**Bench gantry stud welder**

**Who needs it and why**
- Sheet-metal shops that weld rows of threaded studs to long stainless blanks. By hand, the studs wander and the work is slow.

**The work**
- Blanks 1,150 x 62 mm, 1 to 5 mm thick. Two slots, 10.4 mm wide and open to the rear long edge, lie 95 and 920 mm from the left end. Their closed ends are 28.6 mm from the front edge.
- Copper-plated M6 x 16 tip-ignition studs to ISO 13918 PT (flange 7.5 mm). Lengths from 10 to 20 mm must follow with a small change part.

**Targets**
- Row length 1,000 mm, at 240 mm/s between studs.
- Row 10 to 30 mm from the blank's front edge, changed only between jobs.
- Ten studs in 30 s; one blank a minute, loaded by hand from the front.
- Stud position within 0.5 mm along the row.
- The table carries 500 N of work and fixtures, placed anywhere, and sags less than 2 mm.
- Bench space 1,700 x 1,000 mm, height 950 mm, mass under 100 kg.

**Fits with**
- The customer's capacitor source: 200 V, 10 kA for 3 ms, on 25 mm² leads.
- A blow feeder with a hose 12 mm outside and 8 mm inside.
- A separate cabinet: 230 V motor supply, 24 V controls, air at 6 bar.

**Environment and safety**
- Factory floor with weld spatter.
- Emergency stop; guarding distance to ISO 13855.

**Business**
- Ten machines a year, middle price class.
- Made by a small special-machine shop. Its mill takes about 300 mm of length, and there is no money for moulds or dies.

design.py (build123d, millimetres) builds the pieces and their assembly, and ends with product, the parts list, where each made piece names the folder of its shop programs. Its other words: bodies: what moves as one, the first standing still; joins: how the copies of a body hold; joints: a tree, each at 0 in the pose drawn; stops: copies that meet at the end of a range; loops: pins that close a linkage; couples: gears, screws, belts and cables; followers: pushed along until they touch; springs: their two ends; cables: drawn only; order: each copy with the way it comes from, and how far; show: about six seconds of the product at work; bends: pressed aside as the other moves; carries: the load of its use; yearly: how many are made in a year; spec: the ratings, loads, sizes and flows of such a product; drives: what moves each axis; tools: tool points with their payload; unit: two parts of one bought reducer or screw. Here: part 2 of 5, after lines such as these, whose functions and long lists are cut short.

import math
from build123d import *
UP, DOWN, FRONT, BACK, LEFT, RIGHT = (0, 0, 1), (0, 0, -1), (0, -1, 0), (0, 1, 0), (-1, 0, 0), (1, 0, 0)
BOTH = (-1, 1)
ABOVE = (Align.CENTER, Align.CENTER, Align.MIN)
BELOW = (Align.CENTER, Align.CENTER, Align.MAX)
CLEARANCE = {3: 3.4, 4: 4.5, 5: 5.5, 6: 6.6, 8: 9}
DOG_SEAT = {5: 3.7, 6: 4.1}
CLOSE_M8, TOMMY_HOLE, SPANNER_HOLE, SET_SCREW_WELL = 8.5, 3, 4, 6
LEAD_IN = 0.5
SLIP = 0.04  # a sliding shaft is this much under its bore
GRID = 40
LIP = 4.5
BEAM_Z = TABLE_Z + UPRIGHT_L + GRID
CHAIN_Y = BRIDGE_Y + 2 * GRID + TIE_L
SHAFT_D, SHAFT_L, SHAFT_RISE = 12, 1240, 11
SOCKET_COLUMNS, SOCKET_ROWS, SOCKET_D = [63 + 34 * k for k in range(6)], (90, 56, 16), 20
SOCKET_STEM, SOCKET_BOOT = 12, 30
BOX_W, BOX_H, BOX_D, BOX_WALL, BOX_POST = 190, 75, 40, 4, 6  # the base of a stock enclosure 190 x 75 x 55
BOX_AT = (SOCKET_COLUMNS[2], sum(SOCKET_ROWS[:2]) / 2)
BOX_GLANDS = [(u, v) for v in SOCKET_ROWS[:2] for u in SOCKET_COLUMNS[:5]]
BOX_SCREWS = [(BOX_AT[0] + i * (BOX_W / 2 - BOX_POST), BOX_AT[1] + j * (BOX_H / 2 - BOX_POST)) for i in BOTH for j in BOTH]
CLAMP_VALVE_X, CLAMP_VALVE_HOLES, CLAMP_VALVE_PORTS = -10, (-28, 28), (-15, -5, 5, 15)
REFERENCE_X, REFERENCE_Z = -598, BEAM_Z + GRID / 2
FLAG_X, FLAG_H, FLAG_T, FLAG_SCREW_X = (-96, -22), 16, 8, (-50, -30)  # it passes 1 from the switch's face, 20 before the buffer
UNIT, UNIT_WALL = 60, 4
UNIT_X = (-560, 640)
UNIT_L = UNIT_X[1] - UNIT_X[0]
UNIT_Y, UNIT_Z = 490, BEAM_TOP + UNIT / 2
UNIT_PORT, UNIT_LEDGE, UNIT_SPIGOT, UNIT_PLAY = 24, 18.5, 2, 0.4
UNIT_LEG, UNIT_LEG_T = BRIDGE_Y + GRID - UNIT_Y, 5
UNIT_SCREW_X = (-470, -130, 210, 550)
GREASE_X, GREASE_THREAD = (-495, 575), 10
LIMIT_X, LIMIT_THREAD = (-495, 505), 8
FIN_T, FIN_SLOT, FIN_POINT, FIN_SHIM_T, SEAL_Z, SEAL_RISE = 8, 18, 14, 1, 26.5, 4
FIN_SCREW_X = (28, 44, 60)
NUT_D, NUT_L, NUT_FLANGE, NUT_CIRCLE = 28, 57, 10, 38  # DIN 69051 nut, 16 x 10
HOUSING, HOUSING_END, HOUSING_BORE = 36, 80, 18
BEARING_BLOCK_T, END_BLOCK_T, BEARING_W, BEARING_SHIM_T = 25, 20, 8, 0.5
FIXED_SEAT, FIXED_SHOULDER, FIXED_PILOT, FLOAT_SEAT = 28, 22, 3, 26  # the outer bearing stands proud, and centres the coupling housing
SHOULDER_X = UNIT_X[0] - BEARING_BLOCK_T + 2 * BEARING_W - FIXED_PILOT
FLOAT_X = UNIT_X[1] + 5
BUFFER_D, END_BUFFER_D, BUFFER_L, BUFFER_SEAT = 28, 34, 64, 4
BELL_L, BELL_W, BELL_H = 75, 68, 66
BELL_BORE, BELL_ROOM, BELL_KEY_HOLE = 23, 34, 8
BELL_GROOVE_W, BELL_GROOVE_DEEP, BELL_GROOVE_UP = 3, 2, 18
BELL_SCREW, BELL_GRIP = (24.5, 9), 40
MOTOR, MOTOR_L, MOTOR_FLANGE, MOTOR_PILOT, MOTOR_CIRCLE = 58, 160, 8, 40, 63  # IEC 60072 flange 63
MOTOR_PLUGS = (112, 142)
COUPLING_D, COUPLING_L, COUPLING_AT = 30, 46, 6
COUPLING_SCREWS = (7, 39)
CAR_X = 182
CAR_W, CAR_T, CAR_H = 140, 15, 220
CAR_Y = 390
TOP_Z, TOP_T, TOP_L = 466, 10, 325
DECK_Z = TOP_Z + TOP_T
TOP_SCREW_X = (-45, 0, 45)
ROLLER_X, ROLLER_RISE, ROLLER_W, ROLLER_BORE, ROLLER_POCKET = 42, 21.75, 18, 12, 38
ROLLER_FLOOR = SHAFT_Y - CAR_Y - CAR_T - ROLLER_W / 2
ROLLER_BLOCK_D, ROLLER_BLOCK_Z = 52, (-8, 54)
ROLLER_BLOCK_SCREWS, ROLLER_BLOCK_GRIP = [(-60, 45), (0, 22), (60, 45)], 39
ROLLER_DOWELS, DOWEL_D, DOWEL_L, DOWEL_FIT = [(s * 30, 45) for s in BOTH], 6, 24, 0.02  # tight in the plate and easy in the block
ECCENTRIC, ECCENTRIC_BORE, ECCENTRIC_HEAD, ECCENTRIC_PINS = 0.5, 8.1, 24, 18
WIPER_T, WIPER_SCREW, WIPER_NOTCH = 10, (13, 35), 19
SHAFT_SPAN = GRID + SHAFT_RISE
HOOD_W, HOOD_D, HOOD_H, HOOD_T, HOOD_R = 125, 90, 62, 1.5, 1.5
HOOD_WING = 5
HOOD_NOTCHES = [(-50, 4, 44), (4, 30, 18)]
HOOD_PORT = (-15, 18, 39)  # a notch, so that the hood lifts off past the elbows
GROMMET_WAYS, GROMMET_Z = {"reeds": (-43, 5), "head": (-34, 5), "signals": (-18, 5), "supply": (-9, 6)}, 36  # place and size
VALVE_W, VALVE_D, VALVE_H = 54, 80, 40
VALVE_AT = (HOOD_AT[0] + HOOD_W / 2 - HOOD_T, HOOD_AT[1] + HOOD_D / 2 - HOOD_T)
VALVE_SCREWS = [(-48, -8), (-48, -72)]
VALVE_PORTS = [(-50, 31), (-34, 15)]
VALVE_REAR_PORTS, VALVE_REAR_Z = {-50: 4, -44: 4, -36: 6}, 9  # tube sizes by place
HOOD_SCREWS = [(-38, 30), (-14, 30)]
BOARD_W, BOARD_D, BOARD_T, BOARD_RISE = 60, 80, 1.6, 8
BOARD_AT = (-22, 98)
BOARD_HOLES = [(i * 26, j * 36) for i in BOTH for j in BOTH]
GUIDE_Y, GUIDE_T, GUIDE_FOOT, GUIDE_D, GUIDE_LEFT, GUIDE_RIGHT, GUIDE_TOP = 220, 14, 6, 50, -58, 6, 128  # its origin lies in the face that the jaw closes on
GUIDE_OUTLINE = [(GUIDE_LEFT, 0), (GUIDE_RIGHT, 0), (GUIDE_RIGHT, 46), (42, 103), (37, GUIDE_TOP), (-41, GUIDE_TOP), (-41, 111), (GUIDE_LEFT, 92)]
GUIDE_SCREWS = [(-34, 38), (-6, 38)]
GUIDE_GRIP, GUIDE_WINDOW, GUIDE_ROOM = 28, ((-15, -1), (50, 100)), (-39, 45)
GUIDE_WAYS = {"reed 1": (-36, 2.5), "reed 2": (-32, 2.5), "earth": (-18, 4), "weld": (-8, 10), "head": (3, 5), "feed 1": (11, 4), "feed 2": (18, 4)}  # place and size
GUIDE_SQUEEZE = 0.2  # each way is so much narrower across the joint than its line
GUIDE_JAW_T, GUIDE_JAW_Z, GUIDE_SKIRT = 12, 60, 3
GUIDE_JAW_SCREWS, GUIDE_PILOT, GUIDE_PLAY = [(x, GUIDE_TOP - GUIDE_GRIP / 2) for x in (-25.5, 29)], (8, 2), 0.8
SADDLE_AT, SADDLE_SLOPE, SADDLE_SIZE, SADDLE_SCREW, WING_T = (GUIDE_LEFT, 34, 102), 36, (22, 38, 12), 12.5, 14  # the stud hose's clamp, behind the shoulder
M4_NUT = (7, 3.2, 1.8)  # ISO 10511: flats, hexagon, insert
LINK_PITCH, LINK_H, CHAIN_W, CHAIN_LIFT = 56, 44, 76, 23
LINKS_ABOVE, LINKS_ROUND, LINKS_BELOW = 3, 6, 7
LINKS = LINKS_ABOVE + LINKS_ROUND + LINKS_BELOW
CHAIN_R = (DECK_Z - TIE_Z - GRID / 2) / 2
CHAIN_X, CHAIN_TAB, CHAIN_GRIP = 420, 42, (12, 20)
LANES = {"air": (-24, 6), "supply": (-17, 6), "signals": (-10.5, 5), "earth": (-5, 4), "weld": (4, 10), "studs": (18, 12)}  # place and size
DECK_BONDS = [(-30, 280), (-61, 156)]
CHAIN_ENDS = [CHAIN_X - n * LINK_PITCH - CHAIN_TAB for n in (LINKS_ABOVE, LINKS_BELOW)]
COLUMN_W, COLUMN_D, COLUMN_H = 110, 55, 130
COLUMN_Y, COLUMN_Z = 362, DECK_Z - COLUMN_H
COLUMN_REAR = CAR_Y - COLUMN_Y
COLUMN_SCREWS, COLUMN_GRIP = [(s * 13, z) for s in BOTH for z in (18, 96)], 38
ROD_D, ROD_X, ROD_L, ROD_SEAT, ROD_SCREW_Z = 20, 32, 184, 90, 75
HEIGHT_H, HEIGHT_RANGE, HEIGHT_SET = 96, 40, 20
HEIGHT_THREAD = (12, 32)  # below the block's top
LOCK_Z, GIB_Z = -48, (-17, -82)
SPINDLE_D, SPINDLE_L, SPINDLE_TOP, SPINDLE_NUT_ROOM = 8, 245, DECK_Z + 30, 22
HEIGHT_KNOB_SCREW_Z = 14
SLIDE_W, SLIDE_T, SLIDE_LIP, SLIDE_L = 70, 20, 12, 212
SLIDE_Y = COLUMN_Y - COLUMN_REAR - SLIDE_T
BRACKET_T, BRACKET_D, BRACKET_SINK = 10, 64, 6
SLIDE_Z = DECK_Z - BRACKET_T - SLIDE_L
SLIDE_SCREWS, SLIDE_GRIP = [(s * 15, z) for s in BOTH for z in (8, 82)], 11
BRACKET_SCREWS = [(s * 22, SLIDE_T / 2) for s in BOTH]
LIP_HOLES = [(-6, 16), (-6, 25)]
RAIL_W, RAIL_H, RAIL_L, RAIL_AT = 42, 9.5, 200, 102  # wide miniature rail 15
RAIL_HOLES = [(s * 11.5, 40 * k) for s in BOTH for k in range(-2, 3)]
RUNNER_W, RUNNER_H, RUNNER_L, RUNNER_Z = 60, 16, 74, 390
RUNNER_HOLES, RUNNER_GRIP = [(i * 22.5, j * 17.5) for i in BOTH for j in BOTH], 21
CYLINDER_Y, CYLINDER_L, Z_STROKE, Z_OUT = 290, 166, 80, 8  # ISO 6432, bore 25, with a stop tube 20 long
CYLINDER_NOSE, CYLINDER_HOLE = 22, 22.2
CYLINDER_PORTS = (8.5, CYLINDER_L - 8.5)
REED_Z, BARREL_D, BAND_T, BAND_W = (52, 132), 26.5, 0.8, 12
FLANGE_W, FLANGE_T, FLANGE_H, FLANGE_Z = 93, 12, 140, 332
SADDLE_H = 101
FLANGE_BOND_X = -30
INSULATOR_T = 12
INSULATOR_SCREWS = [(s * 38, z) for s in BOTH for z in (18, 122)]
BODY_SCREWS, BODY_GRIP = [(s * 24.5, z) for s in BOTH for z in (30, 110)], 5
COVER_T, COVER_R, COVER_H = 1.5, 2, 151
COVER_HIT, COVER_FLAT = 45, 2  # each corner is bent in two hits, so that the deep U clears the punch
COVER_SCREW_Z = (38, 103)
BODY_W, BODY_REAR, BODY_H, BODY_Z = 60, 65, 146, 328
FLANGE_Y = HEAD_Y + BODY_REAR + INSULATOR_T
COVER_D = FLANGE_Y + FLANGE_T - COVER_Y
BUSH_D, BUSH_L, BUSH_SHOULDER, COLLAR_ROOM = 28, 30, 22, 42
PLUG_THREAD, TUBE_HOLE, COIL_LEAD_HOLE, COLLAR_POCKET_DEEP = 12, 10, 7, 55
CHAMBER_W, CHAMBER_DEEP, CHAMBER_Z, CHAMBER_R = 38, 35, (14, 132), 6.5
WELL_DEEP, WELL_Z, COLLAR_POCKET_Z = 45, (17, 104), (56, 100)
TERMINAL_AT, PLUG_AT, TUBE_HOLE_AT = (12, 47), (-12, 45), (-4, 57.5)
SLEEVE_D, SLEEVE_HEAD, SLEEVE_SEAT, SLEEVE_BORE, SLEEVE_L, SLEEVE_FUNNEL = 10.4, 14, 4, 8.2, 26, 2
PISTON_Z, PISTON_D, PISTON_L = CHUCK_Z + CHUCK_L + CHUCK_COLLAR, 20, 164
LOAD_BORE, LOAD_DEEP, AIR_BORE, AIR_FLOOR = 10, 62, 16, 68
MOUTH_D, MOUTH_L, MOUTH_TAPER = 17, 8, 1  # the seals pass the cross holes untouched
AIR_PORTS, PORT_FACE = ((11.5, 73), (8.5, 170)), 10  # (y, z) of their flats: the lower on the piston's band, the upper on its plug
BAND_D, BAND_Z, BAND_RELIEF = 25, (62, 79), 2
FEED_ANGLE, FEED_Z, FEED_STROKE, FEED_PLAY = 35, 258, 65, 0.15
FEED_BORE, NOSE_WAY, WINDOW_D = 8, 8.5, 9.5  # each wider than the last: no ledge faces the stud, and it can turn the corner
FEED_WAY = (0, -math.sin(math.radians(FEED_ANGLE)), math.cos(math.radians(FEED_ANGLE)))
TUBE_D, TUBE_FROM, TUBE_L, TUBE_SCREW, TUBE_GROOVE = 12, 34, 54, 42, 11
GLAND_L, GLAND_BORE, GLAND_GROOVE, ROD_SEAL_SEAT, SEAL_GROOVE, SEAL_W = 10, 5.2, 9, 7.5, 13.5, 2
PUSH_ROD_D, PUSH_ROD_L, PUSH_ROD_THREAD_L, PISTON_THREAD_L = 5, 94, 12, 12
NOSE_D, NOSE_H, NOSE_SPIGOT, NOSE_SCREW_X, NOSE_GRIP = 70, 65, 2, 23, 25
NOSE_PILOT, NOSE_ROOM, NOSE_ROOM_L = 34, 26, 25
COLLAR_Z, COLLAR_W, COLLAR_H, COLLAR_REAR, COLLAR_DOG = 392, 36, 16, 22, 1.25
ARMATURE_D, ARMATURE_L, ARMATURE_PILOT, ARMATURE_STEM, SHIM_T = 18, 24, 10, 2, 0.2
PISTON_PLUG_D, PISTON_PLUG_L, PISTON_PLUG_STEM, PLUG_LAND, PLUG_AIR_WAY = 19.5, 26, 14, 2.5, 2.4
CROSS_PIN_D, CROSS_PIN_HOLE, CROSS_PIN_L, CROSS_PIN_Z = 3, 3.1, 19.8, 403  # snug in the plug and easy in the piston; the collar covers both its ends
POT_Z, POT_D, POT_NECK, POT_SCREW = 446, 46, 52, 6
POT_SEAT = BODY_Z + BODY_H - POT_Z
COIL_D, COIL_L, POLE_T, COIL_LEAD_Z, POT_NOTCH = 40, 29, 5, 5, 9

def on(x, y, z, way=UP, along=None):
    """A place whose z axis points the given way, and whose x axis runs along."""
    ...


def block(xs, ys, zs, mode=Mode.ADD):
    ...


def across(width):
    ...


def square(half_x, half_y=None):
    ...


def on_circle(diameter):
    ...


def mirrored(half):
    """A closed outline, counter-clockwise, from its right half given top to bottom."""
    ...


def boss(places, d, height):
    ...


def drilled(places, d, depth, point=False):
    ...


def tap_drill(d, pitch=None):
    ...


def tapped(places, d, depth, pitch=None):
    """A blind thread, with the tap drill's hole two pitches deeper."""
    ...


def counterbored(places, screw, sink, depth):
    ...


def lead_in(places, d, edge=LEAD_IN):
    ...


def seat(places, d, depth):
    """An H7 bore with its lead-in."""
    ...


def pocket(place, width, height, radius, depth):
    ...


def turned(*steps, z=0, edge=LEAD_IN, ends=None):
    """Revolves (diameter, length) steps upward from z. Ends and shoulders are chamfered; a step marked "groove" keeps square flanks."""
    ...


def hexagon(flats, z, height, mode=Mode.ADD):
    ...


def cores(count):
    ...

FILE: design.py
def make_socket_box():
    """It shuts in the sockets' terminals, and its glands take the cables' pull. The socket plate is its lid, and gives its origin."""
    with BuildPart() as box:
        with BuildSketch():
            with Locations(BOX_AT):
                RectangleRounded(BOX_W, BOX_H, 4)
        extrude(amount=BOX_D)
        with BuildSketch():
            with Locations(BOX_AT):
                Rectangle(BOX_W - 2 * BOX_WALL, BOX_H - 2 * BOX_WALL)
            with Locations(*BOX_SCREWS):
                Circle(BOX_POST, mode=Mode.SUBTRACT)
        extrude(amount=BOX_D - BOX_WALL, mode=Mode.SUBTRACT)
        tapped([on(x, y, 0, DOWN) for x, y in BOX_SCREWS], 4, 9)
        drilled([on(x, y, BOX_D) for x, y in BOX_GLANDS], 12, BOX_WALL)  # M12 x 1.5
    return box.part


def bulkhead(bore, depth, coding=None, boot=0):
    """A socket or union. A socket has a main key, and a second one at the angle of its coding, so that no other plug fits it."""
    with BuildPart() as socket:
        turned(*[(18, boot)] * bool(boot), (SOCKET_D, SOCKET_STEM), (22, 22), z=-SOCKET_STEM - boot)
        hexagon(24, 0, 5)
        drilled([on(0, 0, 22)], bore, depth)
        if coding is not None:
            with Locations(*[Rot(Z=angle) for angle in {0, coding}]):
                block(across(3), (bore / 2 - 1.5, bore / 2 + 1), (22 - depth, 20))
    return socket.part


def make_clamp_valve():
    with BuildPart() as valve:
        block(across(76), across(30), (0, 19))
        chamfer(valve.edges().filter_by(Axis.X), 1.5)
        drilled([on(x, 0, 19) for x in CLAMP_VALVE_HOLES], CLEARANCE[4], 19)
        boss([on(x, 15, 9.5, BACK) for x in CLAMP_VALVE_PORTS], 9, 8)
    return valve.part


def make_reference_switch():
    with BuildPart() as switch:
        block(across(56), across(7.8), (-LIP, 0))
        block(across(56), across(12), (-9.5, -LIP))
        boss([on(22, 0, 0)], 7, 1)
        drilled([on(0, 0, 0)], 4, 10)
    return switch.part


# ---- X unit: x runs to the rear, y up and z along the beam


def unit_section():
    """A stock housing profile for screw axes, sold by the metre with its sealing lips."""
    half, room, floor = UNIT / 2, UNIT / 2 - UNIT_WALL, SEAL_Z - 3.5
    edge = FIN_SLOT / 2
    groove = [(edge, SEAL_Z + 0.9), (edge + 1.5, SEAL_Z + 0.9), (edge + 1.5, SEAL_Z + 1.6), (edge + 3.5, SEAL_Z + 1.6)]
    groove += [(x, 2 * SEAL_Z - y) for x, y in groove[::-1]]
    with BuildSketch() as section:
        RectangleRounded(UNIT, UNIT, 3)
        with Locations((UNIT_LEG + UNIT_LEG_T / 2, -half - 15)):
            Rectangle(UNIT_LEG_T, 30)
        Polygon(*mirrored([(edge, half), *groove, (edge, floor), (18, floor), (22, UNIT_LEDGE), (room, UNIT_LEDGE), (room, -UNIT_LEDGE), (22, -UNIT_LEDGE),
                           (18.5, -22), (18.5, -room)]), align=None, mode=Mode.SUBTRACT)
        with Locations(*square(UNIT_PORT)):
            Circle(tap_drill(5) / 2, mode=Mode.SUBTRACT)
    return section.sketch


def make_axis_profile():
    with BuildPart() as profile:
        extrude(unit_section(), amount=UNIT_L)
        drilled([on(x, y, z, way) for x, y in square(UNIT_PORT) for z, way in ((0, DOWN), (UNIT_L, UP))], 5, 14)
        drilled([on(UNIT_LEG + UNIT_LEG_T, -UNIT / 2 - GRID / 2, x - UNIT_X[0], RIGHT) for x in UNIT_SCREW_X], CLEARANCE[6], UNIT_LEG_T)
        drilled([on(-UNIT / 2, 0, x - UNIT_X[0], LEFT) for x in GREASE_X], GREASE_THREAD, UNIT_WALL)  # M10 x 1
        drilled([on(UNIT / 2, 0, x - UNIT_X[0], RIGHT) for x in LIMIT_X], LIMIT_THREAD, UNIT_WALL)  # M8 x 1
    return profile.part


def lip_section():
    """As it lies free: the two lips meet like a roof, and the fin parts them as it passes."""
    tip = 0.05 - FIN_SLOT / 2
    foot = [(0, 0.9), (1.5, 0.9), (1.5, 1.6), (3.5, 1.6)]
    with BuildSketch() as section:
        Polygon((tip, SEAL_RISE + 0.4), (tip, SEAL_RISE - 0.4), *[(x, -y) for x, y in foot], *foot[::-1], align=None)
    return section.sketch


def make_sealing_lip():
    with BuildPart() as lip:
        extrude(lip_section(), amount=UNIT_L)
    return lip.part


def unit_spigot(z):
    """It locates an end block in the axis profile; the screws are tightened with the nut run up to that end."""
    with BuildSketch(Plane.XY.offset(z)) as outline:
        RectangleRounded(UNIT - 2 * UNIT_WALL - UNIT_PLAY, 2 * UNIT_LEDGE - UNIT_PLAY, 1)
    extrude(outline.sketch, amount=UNIT_SPIGOT)


def make_bearing_block():
    with BuildPart() as bearing_block:
        with BuildSketch():
            RectangleRounded(UNIT, UNIT, 3)
        extrude(amount=BEARING_BLOCK_T)
        unit_spigot(BEARING_BLOCK_T)
        drilled([on(0, 0, 0, DOWN)], FIXED_SHOULDER, BEARING_BLOCK_T)
        seat([on(0, 0, 0, DOWN)], FIXED_SEAT, 2 * BEARING_W + BEARING_SHIM_T - FIXED_PILOT)  # two 7001, shimmed until the coupling housing clamps them
        seat([on(0, 0, BEARING_BLOCK_T + UNIT_SPIGOT)], BUFFER_D, BUFFER_SEAT + UNIT_SPIGOT)
        counterbored([on(x, y, 0, DOWN) for x, y in square(UNIT_PORT)], 5, 6, BEARING_BLOCK_T)
        tapped([on(x, y, 0, DOWN) for x, y in square(*BELL_SCREW)], 5, 12)
    return bearing_block.part


def make_end_block():
    with BuildPart() as end_block:
        with BuildSketch():
            RectangleRounded(UNIT, UNIT, 3)
        extrude(amount=END_BLOCK_T)
        unit_spigot(-UNIT_SPIGOT)
        seat([on(0, 0, -UNIT_SPIGOT, DOWN)], END_BUFFER_D, BUFFER_SEAT + UNIT_SPIGOT)
        seat([on(0, 0, BUFFER_SEAT, DOWN)], FLOAT_SEAT, 13)  # 6000, free to float
        counterbored([on(x, y, END_BLOCK_T) for x, y in square(UNIT_PORT)], 5, 6, END_BLOCK_T)
    return end_block.part


def coupling_housing_outline():
    with BuildSketch() as outline:
        with Locations((0, (BELL_H - UNIT) / 2)):
            Rectangle(BELL_W, BELL_H)
    return outline.sketch


def make_coupling_housing():
    with BuildPart() as housing:
        extrude(coupling_housing_outline(), BELL_L)
        block((-BELL_W / 2, BELL_GROOVE_DEEP - BELL_W / 2), [BELL_GROOVE_UP + y for y in across(BELL_GROOVE_W)], (0, BELL_L), Mode.SUBTRACT)
        drilled([on(0, 0, BELL_L)], BELL_BORE, BELL_L)
        seat([on(0, 0, BELL_L)], FIXED_SEAT, FIXED_PILOT)
        drilled([on(0, 0, 0, DOWN)], BELL_ROOM, 56)
        seat([on(0, 0, 0, DOWN)], MOTOR_PILOT, 3)
        tapped([on(x, y, 0, DOWN) for x, y in on_circle(MOTOR_CIRCLE)], 5, 14)
        counterbored([on(x, y, 0, DOWN) for x, y in square(*BELL_SCREW)], 5, BELL_L - BELL_GRIP, BELL_L)
        drilled([on(0, BELL_H - UNIT / 2, COUPLING_AT + z, BACK) for z in COUPLING_SCREWS], BELL_KEY_HOLE, 24)
    return housing.part


def make_nut_housing():
    fin_top = TOP_Z - FIN_SHIM_T - UNIT_Z
    with BuildPart() as housing:
        block(across(HOUSING), across(HOUSING), (NUT_FLANGE, HOUSING_END))
        with BuildSketch(Plane.XZ.offset(-fin_top)):
            Polygon(*mirrored([(0.75, HOUSING_END - 2), (FIN_T / 2, HOUSING_END - FIN_POINT), (FIN_T / 2, NUT_FLANGE + FIN_POINT), (0.75, NUT_FLANGE + 2)]), align=None)
        extrude(amount=fin_top - HOUSING / 2)
        drilled([on(0, 0, HOUSING_END)], HOUSING_BORE, HOUSING_END)
        seat([on(0, 0, NUT_FLANGE, DOWN)], NUT_D, NUT_L - NUT_FLANGE + 1)
        tapped([on(x, y, NUT_FLANGE, DOWN) for x, y in on_circle(NUT_CIRCLE)], 5, 12)
        tapped([on(0, fin_top, z, BACK) for z in FIN_SCREW_X], 4, 12.5)
    return housing.part


def make_fin_shim():
    """Its thickness is picked to fill the gap under the top plate, with the carriage at the motor's end, so that the nut hangs level with the screw."""
    with BuildPart() as shim:
        block((NUT_FLANGE + FIN_POINT, HOUSING_END - FIN_POINT), across(FIN_T), (0, FIN_SHIM_T))
        drilled([on(x, 0, FIN_SHIM_T) for x in FIN_SCREW_X], CLEARANCE[4], FIN_SHIM_T)
    return shim.part


def make_ball_screw():
    with BuildPart() as screw:
        turned((10, 26), (12, 27), (16, FLOAT_X - SHOULDER_X), (10, BEARING_W), (9.6, 1.1, "groove"), (10, 1.9), z=-53, edge=0.3)
        block(across(10), (4.5, 6), (-53, -39), Mode.SUBTRACT)
    return screw.part


def make_ball_nut():
    with BuildPart() as nut:
        Cylinder(24, NUT_FLANGE, align=ABOVE)
        Box(48, 40, NUT_FLANGE, align=ABOVE, mode=Mode.INTERSECT)
        turned((NUT_D - 0.02, NUT_L))
        drilled([on(0, 0, NUT_L)], 16, NUT_L)
        drilled([on(x, y, NUT_FLANGE) for x, y in on_circle(NUT_CIRCLE)], CLEARANCE[5], NUT_FLANGE)
    return nut.part


def ring(bore, outside, width, edge=0.3):
    with BuildPart() as part:
        turned((outside, width), edge=edge)
        Hole(bore / 2)
    return part.part


def buffer_sleeve(seat_d):
    return ring(21, seat_d - 0.1, BUFFER_L, 1)


def make_shaft_nut():
    with BuildPart() as nut:
        turned((17, 2))
        hexagon(19, 1, 7)
        Hole(6)
    return nut.part


def make_circlip():
    with BuildPart() as clip:
        Cylinder(6.8, 1, align=ABOVE)
        Hole(4.8)
        block(across(2), (0, 8), (0, 1), Mode.SUBTRACT)
    return clip.part


def make_coupling():
    with BuildPart() as coupling:
        turned((COUPLING_D, 14), *[(22, 2, "groove"), (28, 2, "groove")] * 4, (22, 2, "groove"), (COUPLING_D, 14))
        seat([on(0, 0, 0, DOWN)], 9, COUPLING_L / 2)
        seat([on(0, 0, COUPLING_L)], 10, COUPLING_L / 2)
        drilled([on(0, COUPLING_D / 2, z, BACK) for z in COUPLING_SCREWS], 5, COUPLING_D / 2)
    return coupling.part


def make_motor():
    with BuildPart() as motor:
        with BuildSketch():
            RectangleRounded(MOTOR, MOTOR, 4)
        extrude(amount=-MOTOR_FLANGE)
        with BuildSketch():
            Rectangle(MOTOR, MOTOR)
            with Locations(*square(MOTOR / 2)):
                RectangleRounded(25, 25, 5, mode=Mode.SUBTRACT)
        extrude(amount=-MOTOR_L)
        chamfer(motor.edges().group_by(Axis.Z)[0], 3)
        turned((MOTOR_PILOT - 0.02, 2.5), ends=(0, LEAD_IN))
        drilled([on(0, 0, 2.5)], 9.1, 32.5)
        drilled([on(x, y, 0) for x, y in on_circle(MOTOR_CIRCLE)], CLEARANCE[5], MOTOR_FLANGE)
        block(across(28), (-MOTOR / 2 - 16, -MOTOR / 2), (-MOTOR_L + 4, -MOTOR_PLUGS[0] + 14))
        boss([on(0, -MOTOR / 2 - 16, -z, FRONT) for z in MOTOR_PLUGS], 17, 10)  # M17 sockets for power and encoder
    return motor.part


def make_motor_shaft():
    with BuildPart() as shaft:
        turned((9, 50), z=-30)
        block(across(9), (4, 6), (5, 20), Mode.SUBTRACT)
    return shaft.part


def make_motor_plug():
    with BuildPart() as plug:
        turned((23, 18), (20, 22), (13, 10), edge=1)
        drilled([on(0, 0, 0, DOWN)], 17, 11)
    return plug.part


def make_grease_plug():
    with BuildPart() as plug:
        turned((GREASE_THREAD, UNIT_WALL), (15, 1), z=-UNIT_WALL, edge=0, ends=(LEAD_IN, LEAD_IN))
        hexagon(5, 1, -3, Mode.SUBTRACT)
    return plug.part


def make_limit_switch():
    with BuildPart() as switch:
        turned((LIMIT_THREAD, 30), z=-UNIT_WALL)
        hexagon(13, 0, 4)
    return switch.part


# ---- Carriage


def make_carriage_plate():
    """Its origin is on the front face, level with the beam's middle."""
    top = TOP_Z - BEAM_Z
    with BuildPart() as plate:
        block(across(CAR_W), (0, CAR_T), (top - CAR_H, top))
        drilled([on(x, 0, s * (SHAFT_SPAN + z), FRONT) for x, z in ROLLER_BLOCK_SCREWS for s in BOTH], 6, CAR_T)
        drilled([on(x, 0, COLUMN_Z - BEAM_Z + z, FRONT) for x, z in COLUMN_SCREWS], 6, CAR_T)
        seat([on(x, CAR_T, s * (SHAFT_SPAN + z), BACK) for x, z in ROLLER_DOWELS for s in BOTH], DOWEL_D - DOWEL_FIT, CAR_T)
        drilled([on(x, CAR_T, REFERENCE_Z - BEAM_Z, BACK) for x in FLAG_SCREW_X], 4, CAR_T)
        tapped([on(x, CAR_T / 2, top) for x in TOP_SCREW_X], 5, 14)
    return plate.part


def make_reference_flag():
    with BuildPart() as flag:
        block(FLAG_X, across(FLAG_H), (0, FLAG_T))
        holes = [on(x, 0, FLAG_T) for x in FLAG_SCREW_X]
        drilled(holes, CLEARANCE[4], FLAG_T)
        lead_in(holes, CLEARANCE[4], 2.25)  # countersinks for ISO 10642
    return flag.part


def make_roller_block():
    with BuildPart() as roller_block:
        block(across(CAR_W), (0, ROLLER_BLOCK_D), ROLLER_BLOCK_Z)
        block(across(CAR_W), (ROLLER_FLOOR, ROLLER_BLOCK_D), across(16), Mode.SUBTRACT)
        drilled([on(s * ROLLER_X, ROLLER_BLOCK_D, ROLLER_RISE, BACK) for s in BOTH], ROLLER_POCKET, ROLLER_BLOCK_D - ROLLER_FLOOR)
        axles = [on(s * ROLLER_X, ROLLER_FLOOR, ROLLER_RISE, BACK) for s in BOTH]
        seat(axles, ROLLER_BORE, 5)
        drilled(axles, 8, ROLLER_FLOOR)
        counterbored([on(x, ROLLER_BLOCK_D, z, BACK) for x, z in ROLLER_BLOCK_SCREWS], 6, ROLLER_BLOCK_D - ROLLER_BLOCK_GRIP, ROLLER_BLOCK_D)
        dowels = [on(x, 0, z, FRONT) for x, z in ROLLER_DOWELS]
        seat(dowels, DOWEL_D + DOWEL_FIT, DOWEL_L - CAR_T + 1)
        drilled(dowels, DOWEL_D - 0.2, DOWEL_L - CAR_T + 3)
        tapped([on(s * CAR_W / 2, *WIPER_SCREW, (s, 0, 0)) for s in BOTH], 5, 12)
    return roller_block.part


def make_track_roller():
    with BuildPart() as roller:
        turned((18, 1), (35, ROLLER_W - 2), (18, 1), ends=(0, 0))  # its outer ring turns on balls round the clamped inner ring
        with Locations((0, 0, ROLLER_W / 2)):
            Torus(ROLLER_RISE, SHAFT_D / 2 + 0.02, mode=Mode.SUBTRACT)
        Hole(ROLLER_BORE / 2)
    return roller.part


def make_roller_sleeve():
    with BuildPart() as sleeve:
        turned((ROLLER_BORE - 0.02, ROLLER_W + 4.5), (17.5, 3), z=-4.5)
        Hole(CLOSE_M8 / 2)
    return sleeve.part


def make_eccentric_sleeve():
    """Turned about its screw with a pin spanner, it presses a lower roller to the shaft; the screw then locks it."""
    with BuildPart() as sleeve:
        turned((ROLLER_BORE - 0.02, ROLLER_W - 0.5), (ECCENTRIC_HEAD, 3), z=0.5)
        drilled([on(ECCENTRIC, 0, ROLLER_W + 3)], ECCENTRIC_BORE, ROLLER_W + 3)
        drilled([on(0, y, ROLLER_W + 3) for y in across(ECCENTRIC_PINS)], TOMMY_HOLE, 3)
    return sleeve.part


def make_wiper_cover():
    low, high = ROLLER_BLOCK_Z
    shaft_y = ROLLER_FLOOR + ROLLER_W / 2
    with BuildPart() as cover:
        with BuildSketch(Plane.YZ):
            with Locations((ROLLER_BLOCK_D / 2, (low + high) / 2)):
                RectangleRounded(ROLLER_BLOCK_D, high - low, 2)
            with Locations((shaft_y, SHAFT_D / 2 + 0.4 - WIPER_NOTCH / 2)):
                Circle(WIPER_NOTCH / 2, mode=Mode.SUBTRACT)
                Rectangle(WIPER_NOTCH, WIPER_NOTCH, align=(Align.CENTER, Align.MAX), mode=Mode.SUBTRACT)
        extrude(amount=WIPER_T / 2, both=True)
        drilled([on(WIPER_T / 2, *WIPER_SCREW, RIGHT)], CLEARANCE[5], WIPER_T)
    return cover.part


def shifted(points, by):
    return [(x + by[0], y + by[1]) for x, y in points]


CHAIN_SCREWS = [(CHAIN_ENDS[0] - CAR_X, CHAIN_Y - CAR_Y + y) for y in cores(2)]
DECK_THREADS = {3: shifted(BOARD_HOLES, BOARD_AT), 4: shifted(VALVE_SCREWS, VALVE_AT), 5: shifted(GUIDE_SCREWS, (0, GUIDE_Y)), 6: CHAIN_SCREWS + DECK_BONDS}


def make_top_plate():
    with BuildPart() as plate:
        block(across(CAR_W), (0, TOP_L), (0, TOP_T))
        fillet(plate.edges().filter_by(Axis.Z).group_by(Axis.Y)[-1], 8)
        counterbored([on(x, CAR_T / 2, TOP_T) for x in TOP_SCREW_X], 5, 6, TOP_T)
        counterbored([on(x, UNIT_Y - CAR_Y, TOP_T) for x in FIN_SCREW_X], 4, 5, TOP_T)
        for d, points in DECK_THREADS.items():
            drilled([on(x, y, TOP_T) for x, y in points], d, TOP_T)
    return plate.part


def bent_channel(plane, width, height, thick, radius):
    """A U of sheet, open downward, whose outer back lies at the given height."""
    with BuildSketch(plane) as section:
        RectangleRounded(width, 2 * height, radius + thick)
        RectangleRounded(width - 2 * thick, 2 * (height - thick), radius, mode=Mode.SUBTRACT)
        Rectangle(width, height, align=(Align.CENTER, Align.MAX), mode=Mode.SUBTRACT)
    return section.sketch


def make_valve_hood():
    bend = HOOD_R + HOOD_T
    with BuildPart() as hood:
        extrude(bent_channel(Plane.XZ, HOOD_W, HOOD_H, HOOD_T, HOOD_R), amount=HOOD_D / 2 - bend, both=True)
        extrude(bent_channel(Plane.YZ, HOOD_D, HOOD_H, HOOD_T, HOOD_R), amount=HOOD_W / 2 - bend, both=True)
        for s in BOTH:  # the long walls reach over the edges of the short ones
            block(across(HOOD_W), (s * HOOD_D / 2, s * (HOOD_D / 2 - HOOD_T)), (0, HOOD_H - HOOD_WING))
        for left, right, high in HOOD_NOTCHES:
            block((left, right), (HOOD_D / 2 - HOOD_T, HOOD_D / 2), (0, high), Mode.SUBTRACT)
        block((HOOD_W / 2 - HOOD_T, HOOD_W / 2), HOOD_PORT[:2], (0, HOOD_PORT[2]), Mode.SUBTRACT)
        drilled([on(HOOD_W / 2 - HOOD_T + x, HOOD_D / 2, z, BACK) for x, z in HOOD_SCREWS], CLEARANCE[4], HOOD_T)
    return hood.part


def make_cable_grommet():
    left, right, high = HOOD_NOTCHES[0]
    with BuildPart() as grommet:
        block((left, right), (-HOOD_T, 0), (0, high))
        for lip in ((-HOOD_T - 2, -HOOD_T), (0, 2)):
            block((left - 2, right + 2), lip, (0, high + 2))
        for x, d in GROMMET_WAYS.values():
            drilled([on(x, 2, GROMMET_Z, BACK)], d, HOOD_T + 4)
    return grommet.part


def make_valve_terminal():
    with BuildPart() as terminal:
        block((-VALVE_W, 0), (-VALVE_D, 0), (0, VALVE_H))
        for x in (-32, -13):
            block((x - 8, x + 8), (-VALVE_D + 3, -3), (VALVE_H, VALVE_H + 16))
        drilled([on(x, y, VALVE_H) for x, y in VALVE_SCREWS], CLEARANCE[4], VALVE_H)
        drilled([on(0, y, z, RIGHT) for y, z in VALVE_PORTS], 9.73, 8)  # G1/8
        drilled([on(x, 0, z, BACK) for x, z in HOOD_SCREWS], 4, 9)
        for x, tube in VALVE_REAR_PORTS.items():
            drilled([on(x, 0, VALVE_REAR_Z, BACK)], tube, 5)
    return terminal.part


def make_head_board():
    with BuildPart() as board:
        Box(BOARD_W, BOARD_D, BOARD_T, align=ABOVE)
        drilled([on(x, y, BOARD_T) for x, y in BOARD_HOLES], 3.2, BOARD_T)
    return board.part


def on_saddle(along=0, above=0, out=0, way=LEFT):
    """A place at the stud hose's clamp: so far down the hose, above it and to the left of the joint."""
    slope = math.radians(SADDLE_SLOPE)
    down, up = Vector(0, math.cos(slope), -math.sin(slope)), Vector(0, math.sin(slope), math.cos(slope))
    return on(*(Vector(SADDLE_AT) + down * along + up * above + Vector(LEFT) * out), way, tuple(down))


def guide_outline():
    with BuildSketch(Plane.XZ) as outline:
        Polygon(*GUIDE_OUTLINE, align=None)
        fillet(outline.vertices().filter_by(lambda v: 1 < v.Y < GUIDE_TOP - 1), 10)
        fillet(outline.vertices().group_by(Axis.Y)[-1], 2)
    return outline.sketch


def guide_ways(side):
    """One half of each line's way, in the piece that lies on that side of the joint."""
    for x, d in GUIDE_WAYS.values():
        mouth = [on(x, -side * GUIDE_SQUEEZE / 2, GUIDE_TOP)]
        drilled(mouth, d, GUIDE_TOP - GUIDE_JAW_Z)
        lead_in(mouth, d, d / 8)


def nut_pockets(places):
    with BuildSketch(*[Plane(place) for place in places]) as pockets:
        RegularPolygon((M4_NUT[0] + 0.3) / 2, 6, major_radius=False)
    extrude(pockets.sketch, amount=-M4_NUT[1], mode=Mode.SUBTRACT)


def guide_nuts(sunk=0):
    return [on(x, GUIDE_T - sunk, z, BACK) for x, z in GUIDE_JAW_SCREWS] + [on_saddle(0, s * SADDLE_SCREW, sunk - WING_T, RIGHT) for s in BOTH]


def guide_bolts(jaw=0, saddle=0):
    return [on(x, -jaw, z, FRONT) for x, z in GUIDE_JAW_SCREWS] + [on_saddle(0, s * SADDLE_SCREW, saddle) for s in BOTH]


def make_hose_guide():
    """The fixed half of the strain relief for all that bows over to the head: the jaw shuts the upright ways, and the saddle the stud hose's, on the wing."""
    pilot, sink = GUIDE_PILOT
    with BuildPart() as guide:
        extrude(guide_outline(), -GUIDE_T)
        block((GUIDE_LEFT, GUIDE_RIGHT), (0, GUIDE_D), (0, GUIDE_FOOT))
        with BuildSketch(Plane.YZ.offset(GUIDE_LEFT)):
            Polygon((0, 0), (GUIDE_D, 0), (SADDLE_AT[1] + 2, SADDLE_AT[2] - 10), (0, SADDLE_AT[2] - 10), align=None)
            with Locations(SADDLE_AT[1:]):
                RectangleRounded(*SADDLE_SIZE[:2], 4, rotation=-SADDLE_SLOPE)
            with Locations((GUIDE_T + 11, 44)):
                SlotOverall(56, 14, rotation=90, mode=Mode.SUBTRACT)
        extrude(amount=WING_T)
        (left, right), (low, high) = GUIDE_WINDOW  # the weld cable turns off through it, to the chain
        pocket(on((left + right) / 2, 0, (low + high) / 2, FRONT), right - left, high - low, 5, GUIDE_T)
        guide_ways(1)
        with Locations(on_saddle(out=GUIDE_SQUEEZE / 2) * Rot(Y=90)):
            Cylinder(TUBE_D / 2, 2 * GUIDE_D, mode=Mode.SUBTRACT)
        drilled(guide_bolts(), CLEARANCE[4], GUIDE_T)
        drilled(guide_bolts(), pilot, sink + 0.5)
        lead_in(guide_bolts(), pilot)
        nut_pockets(guide_nuts())
        drilled([on(x, y, GUIDE_FOOT) for x, y in GUIDE_SCREWS], CLEARANCE[5], GUIDE_FOOT)
    return guide.part


def make_guide_jaw():
    """It grips each line over the top of its way; behind its skirt they turn forward, to the valve box."""
    pilot, sink = GUIDE_PILOT
    with BuildPart() as jaw:
        extrude(guide_outline(), GUIDE_JAW_T)
        split(bisect_by=Plane.XY.offset(GUIDE_JAW_Z))
        fillet(jaw.faces().sort_by(Axis.Y)[0].edges(), 1.5)
        block(GUIDE_ROOM, (GUIDE_SKIRT - GUIDE_JAW_T, 0), (GUIDE_JAW_Z, GUIDE_TOP - GUIDE_GRIP), Mode.SUBTRACT)
        guide_ways(-1)
        boss(guide_bolts(jaw=-sink)[:2], pilot - GUIDE_PLAY, sink)
        drilled(guide_bolts(jaw=GUIDE_JAW_T)[:2], CLEARANCE[4], GUIDE_JAW_T + sink)
    return jaw.part


def make_hose_saddle():
    length, width, thick = SADDLE_SIZE
    pilot, sink = GUIDE_PILOT
    with BuildPart() as saddle:
        with BuildSketch():
            RectangleRounded(length, width, 4)
        extrude(amount=thick)
        fillet(saddle.edges().group_by(Axis.Z)[-1], 1.5)
        drilled([on(length / 2, 0, -GUIDE_SQUEEZE / 2, RIGHT)], TUBE_D, length)
        boss([on(0, s * SADDLE_SCREW, -sink) for s in BOTH], pilot - GUIDE_PLAY, sink)
        drilled([on(0, s * SADDLE_SCREW, thick) for s in BOTH], CLEARANCE[4], thick + sink)
    return saddle.part


def chain_cheeks(x, is_fork):
    """Both side plates round one pin: the fork lies outside and reaches toward +x, the tongue inside and toward -x."""
    way, half = (1, CHAIN_W / 2 - 2) if is_fork else (-1, CHAIN_W / 2 - 6.1)
    with BuildSketch(*[Plane.XZ.offset(s * half) for s in BOTH]) as plates:
        with Locations((x, 0)):
            Circle(LINK_H / 2)
        with Locations((x + way * LINK_PITCH / 4, 0)):
            Rectangle(LINK_PITCH / 2, LINK_H)
    extrude(plates.sketch, amount=2, both=True)
    for s in BOTH:
        block([x + way * LINK_PITCH / 2 + d for d in across(10)], (s * (CHAIN_W / 2 - 8.1), s * CHAIN_W / 2), across(LINK_H))
    if is_fork:
        drilled([on(x, CHAIN_W / 2, 0, BACK)], 14.3, CHAIN_W)
    else:
        boss([on(x, s * half, 0, (0, s, 0)) for s in BOTH], 14, 5.5)


def make_chain_link():
    with BuildPart() as link:
        chain_cheeks(0, True)
        chain_cheeks(LINK_PITCH, False)
        for s in BOTH:
            for inset, width in ((9, CHAIN_W - 17), (23, CHAIN_W)):
                block((inset, LINK_PITCH - inset), across(width), (s * LINK_H / 2, s * (LINK_H / 2 - 4)))
    return link.part


def chain_bracket(is_fork):
    way = 1 if is_fork else -1
    with BuildPart() as bracket:
        chain_cheeks(0, is_fork)
        block((way * 23, way * (CHAIN_TAB + 10)), across(CHAIN_W), (way * CHAIN_LIFT, way * (CHAIN_LIFT - 5)))
        block((way * CHAIN_GRIP[0], way * 23), across(CHAIN_W - 18), (way * CHAIN_LIFT, way * (CHAIN_LIFT - 5)))
        block([way * x for x in CHAIN_GRIP], across(CHAIN_W - 18), (way * CHAIN_LIFT, -way * 10))  # a split insert that grips each line
        for lane, d in LANES.values():
            drilled([on(CHAIN_GRIP[1], lane, 0, RIGHT)], d, 2 * CHAIN_GRIP[1])
        drilled([on(way * CHAIN_TAB, y, CHAIN_LIFT) for y in cores(2)], CLEARANCE[6], 2 * CHAIN_LIFT)
    return bracket.part


def chain_pins(travel=0):
    """(x, z) of each pin from the fixed end on, with the carriage so far from its drawn place; the loop goes half as far."""
    centre_x, centre_z = CHAIN_X + travel / 2, DECK_Z + CHAIN_LIFT - CHAIN_R
    pins = []
    for k in range(LINKS + 1):
        into = k - LINKS_BELOW - travel / 2 / LINK_PITCH
        round_part = min(max(into, 0), LINKS_ROUND)
        angle = math.pi * round_part / LINKS_ROUND
        pins.append((centre_x + CHAIN_R * math.sin(angle) - abs(into - round_part) * LINK_PITCH, centre_z - CHAIN_R * math.cos(angle)))
    return pins


def chain_slopes(travel=0):
    pins = chain_pins(travel)
    return [math.degrees(math.atan2(abs(b[1] - a[1]), b[0] - a[0])) for a, b in zip(pins, pins[1:])]


# ---- Height setting


def make_column_block():
    front = COLUMN_REAR - COLUMN_D
    with BuildPart() as column:
        block(across(COLUMN_W), (front, COLUMN_REAR), (0, COLUMN_H))
        seat([on(s * ROD_X, 0, 0, DOWN) for s in BOTH], ROD_D, ROD_SEAT)
        drilled([on(s * ROD_X, 0, 0, DOWN) for s in BOTH], ROD_D - 0.5, ROD_SEAT + 3)
        drilled([on(0, 0, COLUMN_H)], SPINDLE_D + 0.1, 30)
        drilled([on(0, 0, 0, DOWN)], CLEARANCE[SPINDLE_D], COLUMN_H - 30, point=True)
        counterbored([on(x, front, z, FRONT) for x, z in COLUMN_SCREWS], 6, COLUMN_D - COLUMN_GRIP, COLUMN_D)
        counterbored([on(s * COLUMN_W / 2, 0, ROD_SCREW_Z, (s, 0, 0)) for s in BOTH], 8, 8, COLUMN_W / 2 - ROD_X)
    return column.part


def make_height_rod():
    with BuildPart() as rod:
        turned((ROD_D - SLIP, ROD_L), z=ROD_SEAT - ROD_L, edge=1)
        drilled([on(ROD_D / 2, 0, ROD_SCREW_Z, RIGHT)], 8, ROD_D)
    return rod.part


def make_height_block():
    """Its origin is on the spindle, in its top face."""
    with BuildPart() as slider:
        block(across(COLUMN_W), (-COLUMN_REAR, COLUMN_D - COLUMN_REAR), (-HEIGHT_H, 0))
        seat([on(s * ROD_X, 0, 0) for s in BOTH], ROD_D, HEIGHT_H)
        drilled([on(0, 0, 0)], SPINDLE_D, HEIGHT_H)
        drilled([on(0, 0, 0)], SPINDLE_NUT_ROOM, HEIGHT_THREAD[0])
        drilled([on(0, 0, -HEIGHT_H, DOWN)], SPINDLE_NUT_ROOM, HEIGHT_H - HEIGHT_THREAD[1])
        tapped([on(x, -COLUMN_REAR, SLIDE_Z - COLUMN_Z + z, FRONT) for x, z in SLIDE_SCREWS], 6, 11)
        drilled([on(COLUMN_W / 2, 0, z, RIGHT) for z in (LOCK_Z, *GIB_Z)], 6, COLUMN_W / 2 - ROD_X)
    return slider.part


def make_height_knob():
    with BuildPart() as knob:
        turned((15, 6), (24, 16), edge=1)
        Hole(SPINDLE_D / 2)
        drilled([on(0, 12, HEIGHT_KNOB_SCREW_Z, BACK)], 4, 12)
    return knob.part


def make_lock_lever():
    """Its origin is the tip of its stud."""
    with BuildPart() as lever:
        turned((6, 16), (10, 4), (14, 16), edge=0.8)
        with BuildSketch(Plane.XZ) as handle:
            Polygon((0, 27), (45, 41), (45, 46), (0, 35), align=None)
            fillet(handle.vertices().group_by(Axis.X)[-1], 2)
        extrude(amount=4.5, both=True)
    return lever.part

# ---- Z slide


def make_slide_base():
    with BuildPart() as base:
        block(across(SLIDE_W), (-SLIDE_LIP, SLIDE_T), (0, SLIDE_L))
        block(across(RUNNER_W + 2), (-SLIDE_LIP, 0), (0, SLIDE_L), Mode.SUBTRACT)
        counterbored([on(x, 0, z, FRONT) for x, z in SLIDE_SCREWS], 6, SLIDE_T - SLIDE_GRIP, SLIDE_T)
        tapped([on(x, 0, RAIL_AT + z, FRONT) for x, z in RAIL_HOLES], 4, 9)
        tapped([on(x, y, SLIDE_L) for x, y in BRACKET_SCREWS], 6, 14)
        pocket(on(SLIDE_W / 2, 2, 134, RIGHT), 5, 75, 2.2, 2)  # sensor groove
        drilled([on(SLIDE_W / 2, y, z, RIGHT) for y, z in LIP_HOLES], 4, (SLIDE_W - RUNNER_W) / 2)
    return base.part


def make_cylinder_plate():
    with BuildPart() as plate:
        block(across(SLIDE_W), (SLIDE_T - BRACKET_D, SLIDE_T), (0, BRACKET_T))
        fillet(plate.edges().filter_by(Axis.Z).group_by(Axis.Y)[0], 5)
        drilled([on(0, CYLINDER_Y - SLIDE_Y, BRACKET_T)], CYLINDER_HOLE, BRACKET_T)  # for the nose M22 x 1.5, ISO 6432
        counterbored([on(x, y, BRACKET_T) for x, y in BRACKET_SCREWS], 6, BRACKET_SINK, BRACKET_T)
    return plate.part


def rail_section(play):
    w = RAIL_W / 2 + play
    with BuildSketch(Plane.XZ) as section:
        Polygon(*mirrored([(w, RAIL_H + play), (w, 8), (w - 1.2, 7), (w - 1.2, 6), (w, 5), (w, 0)]), align=None)
    return section.sketch


def make_rail():
    with BuildPart() as rail:
        extrude(rail_section(0), amount=RAIL_L / 2, both=True)
        counterbored([on(x, y, RAIL_H) for x, y in RAIL_HOLES], 4, 4.5, RAIL_H)
    return rail.part


def make_runner():
    with BuildPart() as runner:
        block(across(RUNNER_W), across(57), (3.4, RUNNER_H))
        block(across(RUNNER_W - 1), across(RUNNER_L), (3.4, RUNNER_H - 0.5))
        extrude(rail_section(0.05), amount=RUNNER_L, both=True, mode=Mode.SUBTRACT)
        drilled([on(x, y, RUNNER_H) for x, y in RUNNER_HOLES], 4, 5.5)
    return runner.part


def make_cylinder():
    with BuildPart() as cylinder:
        turned((CYLINDER_NOSE, 22), (30, 17), (BARREL_D, CYLINDER_L - 34), (30, 17), (CYLINDER_NOSE, 34), z=-22, edge=0.8)
        for s in BOTH:
            block(across(24), (s * 8, s * 12), (CYLINDER_L + 8, CYLINDER_L + 34), Mode.SUBTRACT)
        drilled([on(0, 12, CYLINDER_L + 20, BACK)], 8, 24)
        drilled([on(0, 0, CYLINDER_L - 17)], 25, CYLINDER_L - 34)
        drilled([on(0, 0, 17)], 10.1, 39)
        drilled([on(-15, 0, z, LEFT) for z in CYLINDER_PORTS], 9.73, 7)  # G1/8
    return cylinder.part


def make_cylinder_rod():
    """Drawn in, from the cylinder's shoulder; piston and stop tube are one"""
    with BuildPart() as rod:
        turned((10, 67 + Z_STROKE), (24.9, CYLINDER_L - 34 - Z_STROKE), z=-50)
    return rod.part


def make_reed_switch():
    with BuildPart() as switch:
        block((-21, -12), across(8), across(26))
        Hole(BARREL_D / 2)
        Cylinder(BARREL_D / 2 + BAND_T, BAND_W, mode=Mode.SUBTRACT)
    return switch.part


def make_elbow():
    with BuildPart() as elbow:
        turned((9.73, 5), (13, 18), z=-5, edge=0, ends=(LEAD_IN, 2))
        boss([on(0, 0, 11, RIGHT)], 11, 19)
        drilled([on(19, 0, 11, RIGHT)], 6, 10)
    return elbow.part


def make_fitting():
    with BuildPart() as fitting:
        turned((5, 3.5), (7.8, 15), z=-3.5, edge=0, ends=(0.4, LEAD_IN))
        hexagon(8, 0, 5)
        drilled([on(0, 0, 15)], 4, 10)
        Hole(1.25)
    return fitting.part


def make_slide_block():
    """Its origin is the middle of its lower front edge."""
    rear = SLIDE_Y - RUNNER_H - FLANGE_Y
    with BuildPart() as slide:
        block(across(FLANGE_W), (0, FLANGE_T), (0, FLANGE_H))
        block(across(RUNNER_W), (FLANGE_T, rear), (0, SADDLE_H))
        counterbored([on(x, 0, RUNNER_Z - FLANGE_Z + z, FRONT) for x, z in RUNNER_HOLES], 4, rear - RUNNER_GRIP, rear)
        drilled([on(x, 0, z, FRONT) for x, z in INSULATOR_SCREWS], 5, FLANGE_T)
        tapped([on(0, CYLINDER_Y - FLANGE_Y, SADDLE_H)], 10, 20, 1.25)
        tapped([on(s * FLANGE_W / 2, FLANGE_T / 2, z, (s, 0, 0)) for s in BOTH for z in COVER_SCREW_Z], 4, 8)
        tapped([on(FLANGE_BOND_X, FLANGE_T / 2, FLANGE_H)], 6, 12.5)
    return slide.part


def make_insulator():
    with BuildPart() as insulator:
        block(across(FLANGE_W - 3), (-INSULATOR_T, 0), (0, FLANGE_H))
        counterbored([on(x, 0, z, BACK) for x, z in BODY_SCREWS], 5, INSULATOR_T - BODY_GRIP, INSULATOR_T)
        drilled([on(x, 0, z, BACK) for x, z in INSULATOR_SCREWS], CLEARANCE[5], INSULATOR_T)
    return insulator.part


def make_head_cover():
    """Its origin is midway between its lower rear corners."""
    half, outer, hit = FLANGE_W / 2 + COVER_T, COVER_R + COVER_T, math.radians(COVER_HIT)
    with BuildPart() as cover:
        with BuildSketch() as section:
            Rectangle(2 * half, 2 * COVER_D)
            chamfer(section.vertices(), (COVER_FLAT + 2 * outer * math.tan(hit / 2)) * math.cos(hit))
            fillet(section.vertices(), outer)
            offset(amount=-COVER_T, mode=Mode.SUBTRACT)
            split(bisect_by=Plane.XZ)
        extrude(amount=COVER_H)
        drilled([on(half, -FLANGE_T / 2, FLANGE_Z - BODY_Z + z, RIGHT) for z in COVER_SCREW_Z], CLEARANCE[4], 2 * half)
    return cover.part


# ---- Welding head


def on_feed(distance, x=0, y=0, z=FEED_Z):
    """A place on the slanted way of the studs, so far from where it meets the head's axis."""
    return on(x, y + distance * FEED_WAY[1], z + distance * FEED_WAY[2], FEED_WAY)


def collar_pocket():
    """Its outline in the body's rear face; it keeps the collar from turning."""
    with BuildSketch(Plane(on(0, BODY_REAR, sum(COLLAR_POCKET_Z) / 2, BACK))) as outline:
        RectangleRounded(COLLAR_W + 0.2, COLLAR_POCKET_Z[1] - COLLAR_POCKET_Z[0], CHAMBER_R)
    return outline.sketch


def make_head_body():
    """A block of insulation: the live piston, bushes and collar touch nothing else, and no screw, plug or knob on it is live."""
    floor = COLLAR_Z - BODY_Z
    with BuildPart() as body:
        block(across(BODY_W), (-BODY_W / 2, BODY_REAR), (0, BODY_H))
        seat([on(0, 0, 0, DOWN)], NOSE_PILOT, NOSE_SPIGOT)
        seat([on(0, 0, NOSE_SPIGOT, DOWN)], BUSH_D, 2 * BUSH_L)
        drilled([on(0, 0, 0, DOWN)], BUSH_SHOULDER, floor)
        seat([on(0, 0, BODY_H)], POT_D, POT_SEAT + POLE_T)  # the pot holds the pole ring on its floor
        drilled([on(0, 0, BODY_H)], COLLAR_ROOM, BODY_H - floor)
        for width, (low, high), depth in ((CHAMBER_W, CHAMBER_Z, CHAMBER_DEEP), (COLLAR_W + 0.2, WELL_Z, WELL_DEEP)):
            pocket(on(0, BODY_REAR, (low + high) / 2, BACK), width, high - low, CHAMBER_R, depth)
        extrude(collar_pocket(), amount=COLLAR_POCKET_DEEP, dir=FRONT, mode=Mode.SUBTRACT)
        drilled([on(0, BODY_REAR - CHAMBER_DEEP, POT_Z - BODY_Z + COIL_LEAD_Z, BACK)], COIL_LEAD_HOLE, 12)
        drilled([on(x, y, BODY_H) for x, y in (TERMINAL_AT, PLUG_AT)], PLUG_THREAD, 20)  # M12 x 1
        tube_ways = [on(*TUBE_HOLE_AT, BODY_H), on(*TUBE_HOLE_AT, 0, DOWN)]
        drilled(tube_ways, TUBE_HOLE, 20)
        lead_in(tube_ways, TUBE_HOLE)
        drilled([on(s * BODY_W / 2, 0, BODY_H - POT_SCREW, (s, 0, 0)) for s in BOTH], 5, 10)
        tapped([on(s * NOSE_SCREW_X, 0, 0, DOWN) for s in BOTH], 5, 12)
        tapped([on(x, BODY_REAR, FLANGE_Z - BODY_Z + z, BACK) for x, z in BODY_SCREWS], 5, 13)
    return body.part


def make_weld_piston():
    low, high = BAND_Z
    port_y, port_z = AIR_PORTS[0]
    with BuildPart() as piston:
        turned((PISTON_D, PISTON_THREAD_L), (17.6, 3, "groove"), (PISTON_D, low - PISTON_THREAD_L - 3), (BAND_D, high - low), (PISTON_D - 0.4, BAND_RELIEF, "groove"),
               (PISTON_D, PISTON_L - high - BAND_RELIEF), ends=(1, 0.3))
        bottom, top = [on(0, 0, 0, DOWN)], [on(0, 0, PISTON_L)]
        seat(bottom, SLEEVE_HEAD, SLEEVE_SEAT)
        drilled(bottom, LOAD_BORE, LOAD_DEEP)
        drilled(bottom, ROD_SEAL_SEAT, LOAD_DEEP + SEAL_W)
        drilled(bottom, CLEARANCE[PUSH_ROD_D], AIR_FLOOR)
        drilled(top, AIR_BORE - 0.5, PISTON_L - AIR_FLOOR)
        drilled(top, AIR_BORE, PISTON_L - AIR_FLOOR - 2)
        seat(top, MOUTH_D, MOUTH_L)
        with Locations((0, 0, PISTON_L - MOUTH_L)):
            Cone(AIR_BORE / 2, MOUTH_D / 2, MOUTH_TAPER, align=BELOW, mode=Mode.SUBTRACT)
        drilled([on(0, BAND_D / 2, port_z, BACK)], 5, BAND_D / 2)
        drilled([on(0, BAND_D / 2, port_z, BACK)], PORT_FACE, BAND_D / 2 - port_y)  # a flat for the fitting's gasket
        drilled([on(0, PISTON_D / 2, CROSS_PIN_Z - PISTON_Z, BACK)], DOG_SEAT[5], PISTON_D / 2)  # lines the window up with the nose
        drilled([on(-PISTON_D / 2, 0, CROSS_PIN_Z - PISTON_Z, LEFT)], CROSS_PIN_HOLE, PISTON_D)
        drilled([on(-PISTON_D / 2, 0, LOAD_DEEP - GLAND_L / 2, LEFT)], 4, PISTON_D / 2)
        drilled([on_feed(30, z=FEED_Z - PISTON_Z)], WINDOW_D, 29)
    return piston.part


def make_piston_plug():
    """It shuts the feed cylinder, and insulates armature, spring, core and knob from the live piston. Its origin is in the piston's top face."""
    port_y, port_z = AIR_PORTS[1][0], AIR_PORTS[1][1] - PISTON_L
    seated = MOUTH_L - 0.5
    with BuildPart() as plug:
        turned((AIR_BORE - SLIP, PLUG_LAND), (SEAL_GROOVE, SEAL_W, "groove"), (AIR_BORE - SLIP, PISTON_PLUG_STEM - PLUG_LAND - SEAL_W - seated), (MOUTH_D - SLIP, seated),
               (PISTON_PLUG_D, PISTON_PLUG_L), z=-PISTON_PLUG_STEM, edge=0, ends=(LEAD_IN, LEAD_IN))
        drilled([on(0, 0, PISTON_PLUG_L)], ARMATURE_PILOT, ARMATURE_STEM + 0.2)
        tapped([on(0, 0, PISTON_PLUG_L)], 4, 13.5)
        drilled([on(PISTON_D / 2, 0, CROSS_PIN_Z - PISTON_Z - PISTON_L, RIGHT)], CROSS_PIN_D, PISTON_D)
        drilled([on(0, PISTON_D / 2, port_z, BACK)], PORT_FACE, PISTON_D / 2 - port_y)
        tapped([on(0, port_y, port_z, BACK)], 5, 5)
        drilled([on(0, 4.2, -PISTON_PLUG_STEM, DOWN)], PLUG_AIR_WAY, PISTON_PLUG_STEM + port_z)
    return plug.part


def make_gland():
    """It guides the push rod and keeps its seal in; with its set screw slackened, both come out at the chuck's end."""
    land = (GLAND_L - 4) / 2
    with BuildPart() as gland:
        turned((LOAD_BORE - FEED_PLAY, land), (GLAND_GROOVE, 4, "groove"), (LOAD_BORE - FEED_PLAY, land), edge=0.3)
        Hole(GLAND_BORE / 2)
    return gland.part


def make_feed_piston():
    with BuildPart() as piston:
        turned((9, 8), (AIR_BORE - FEED_PLAY, 3), (SEAL_GROOVE, SEAL_W, "groove"), (AIR_BORE - FEED_PLAY, 3), (5, 1), edge=0.3)
        tapped([on(0, 0, 0, DOWN)], PUSH_ROD_D, 11.5)
    return piston.part
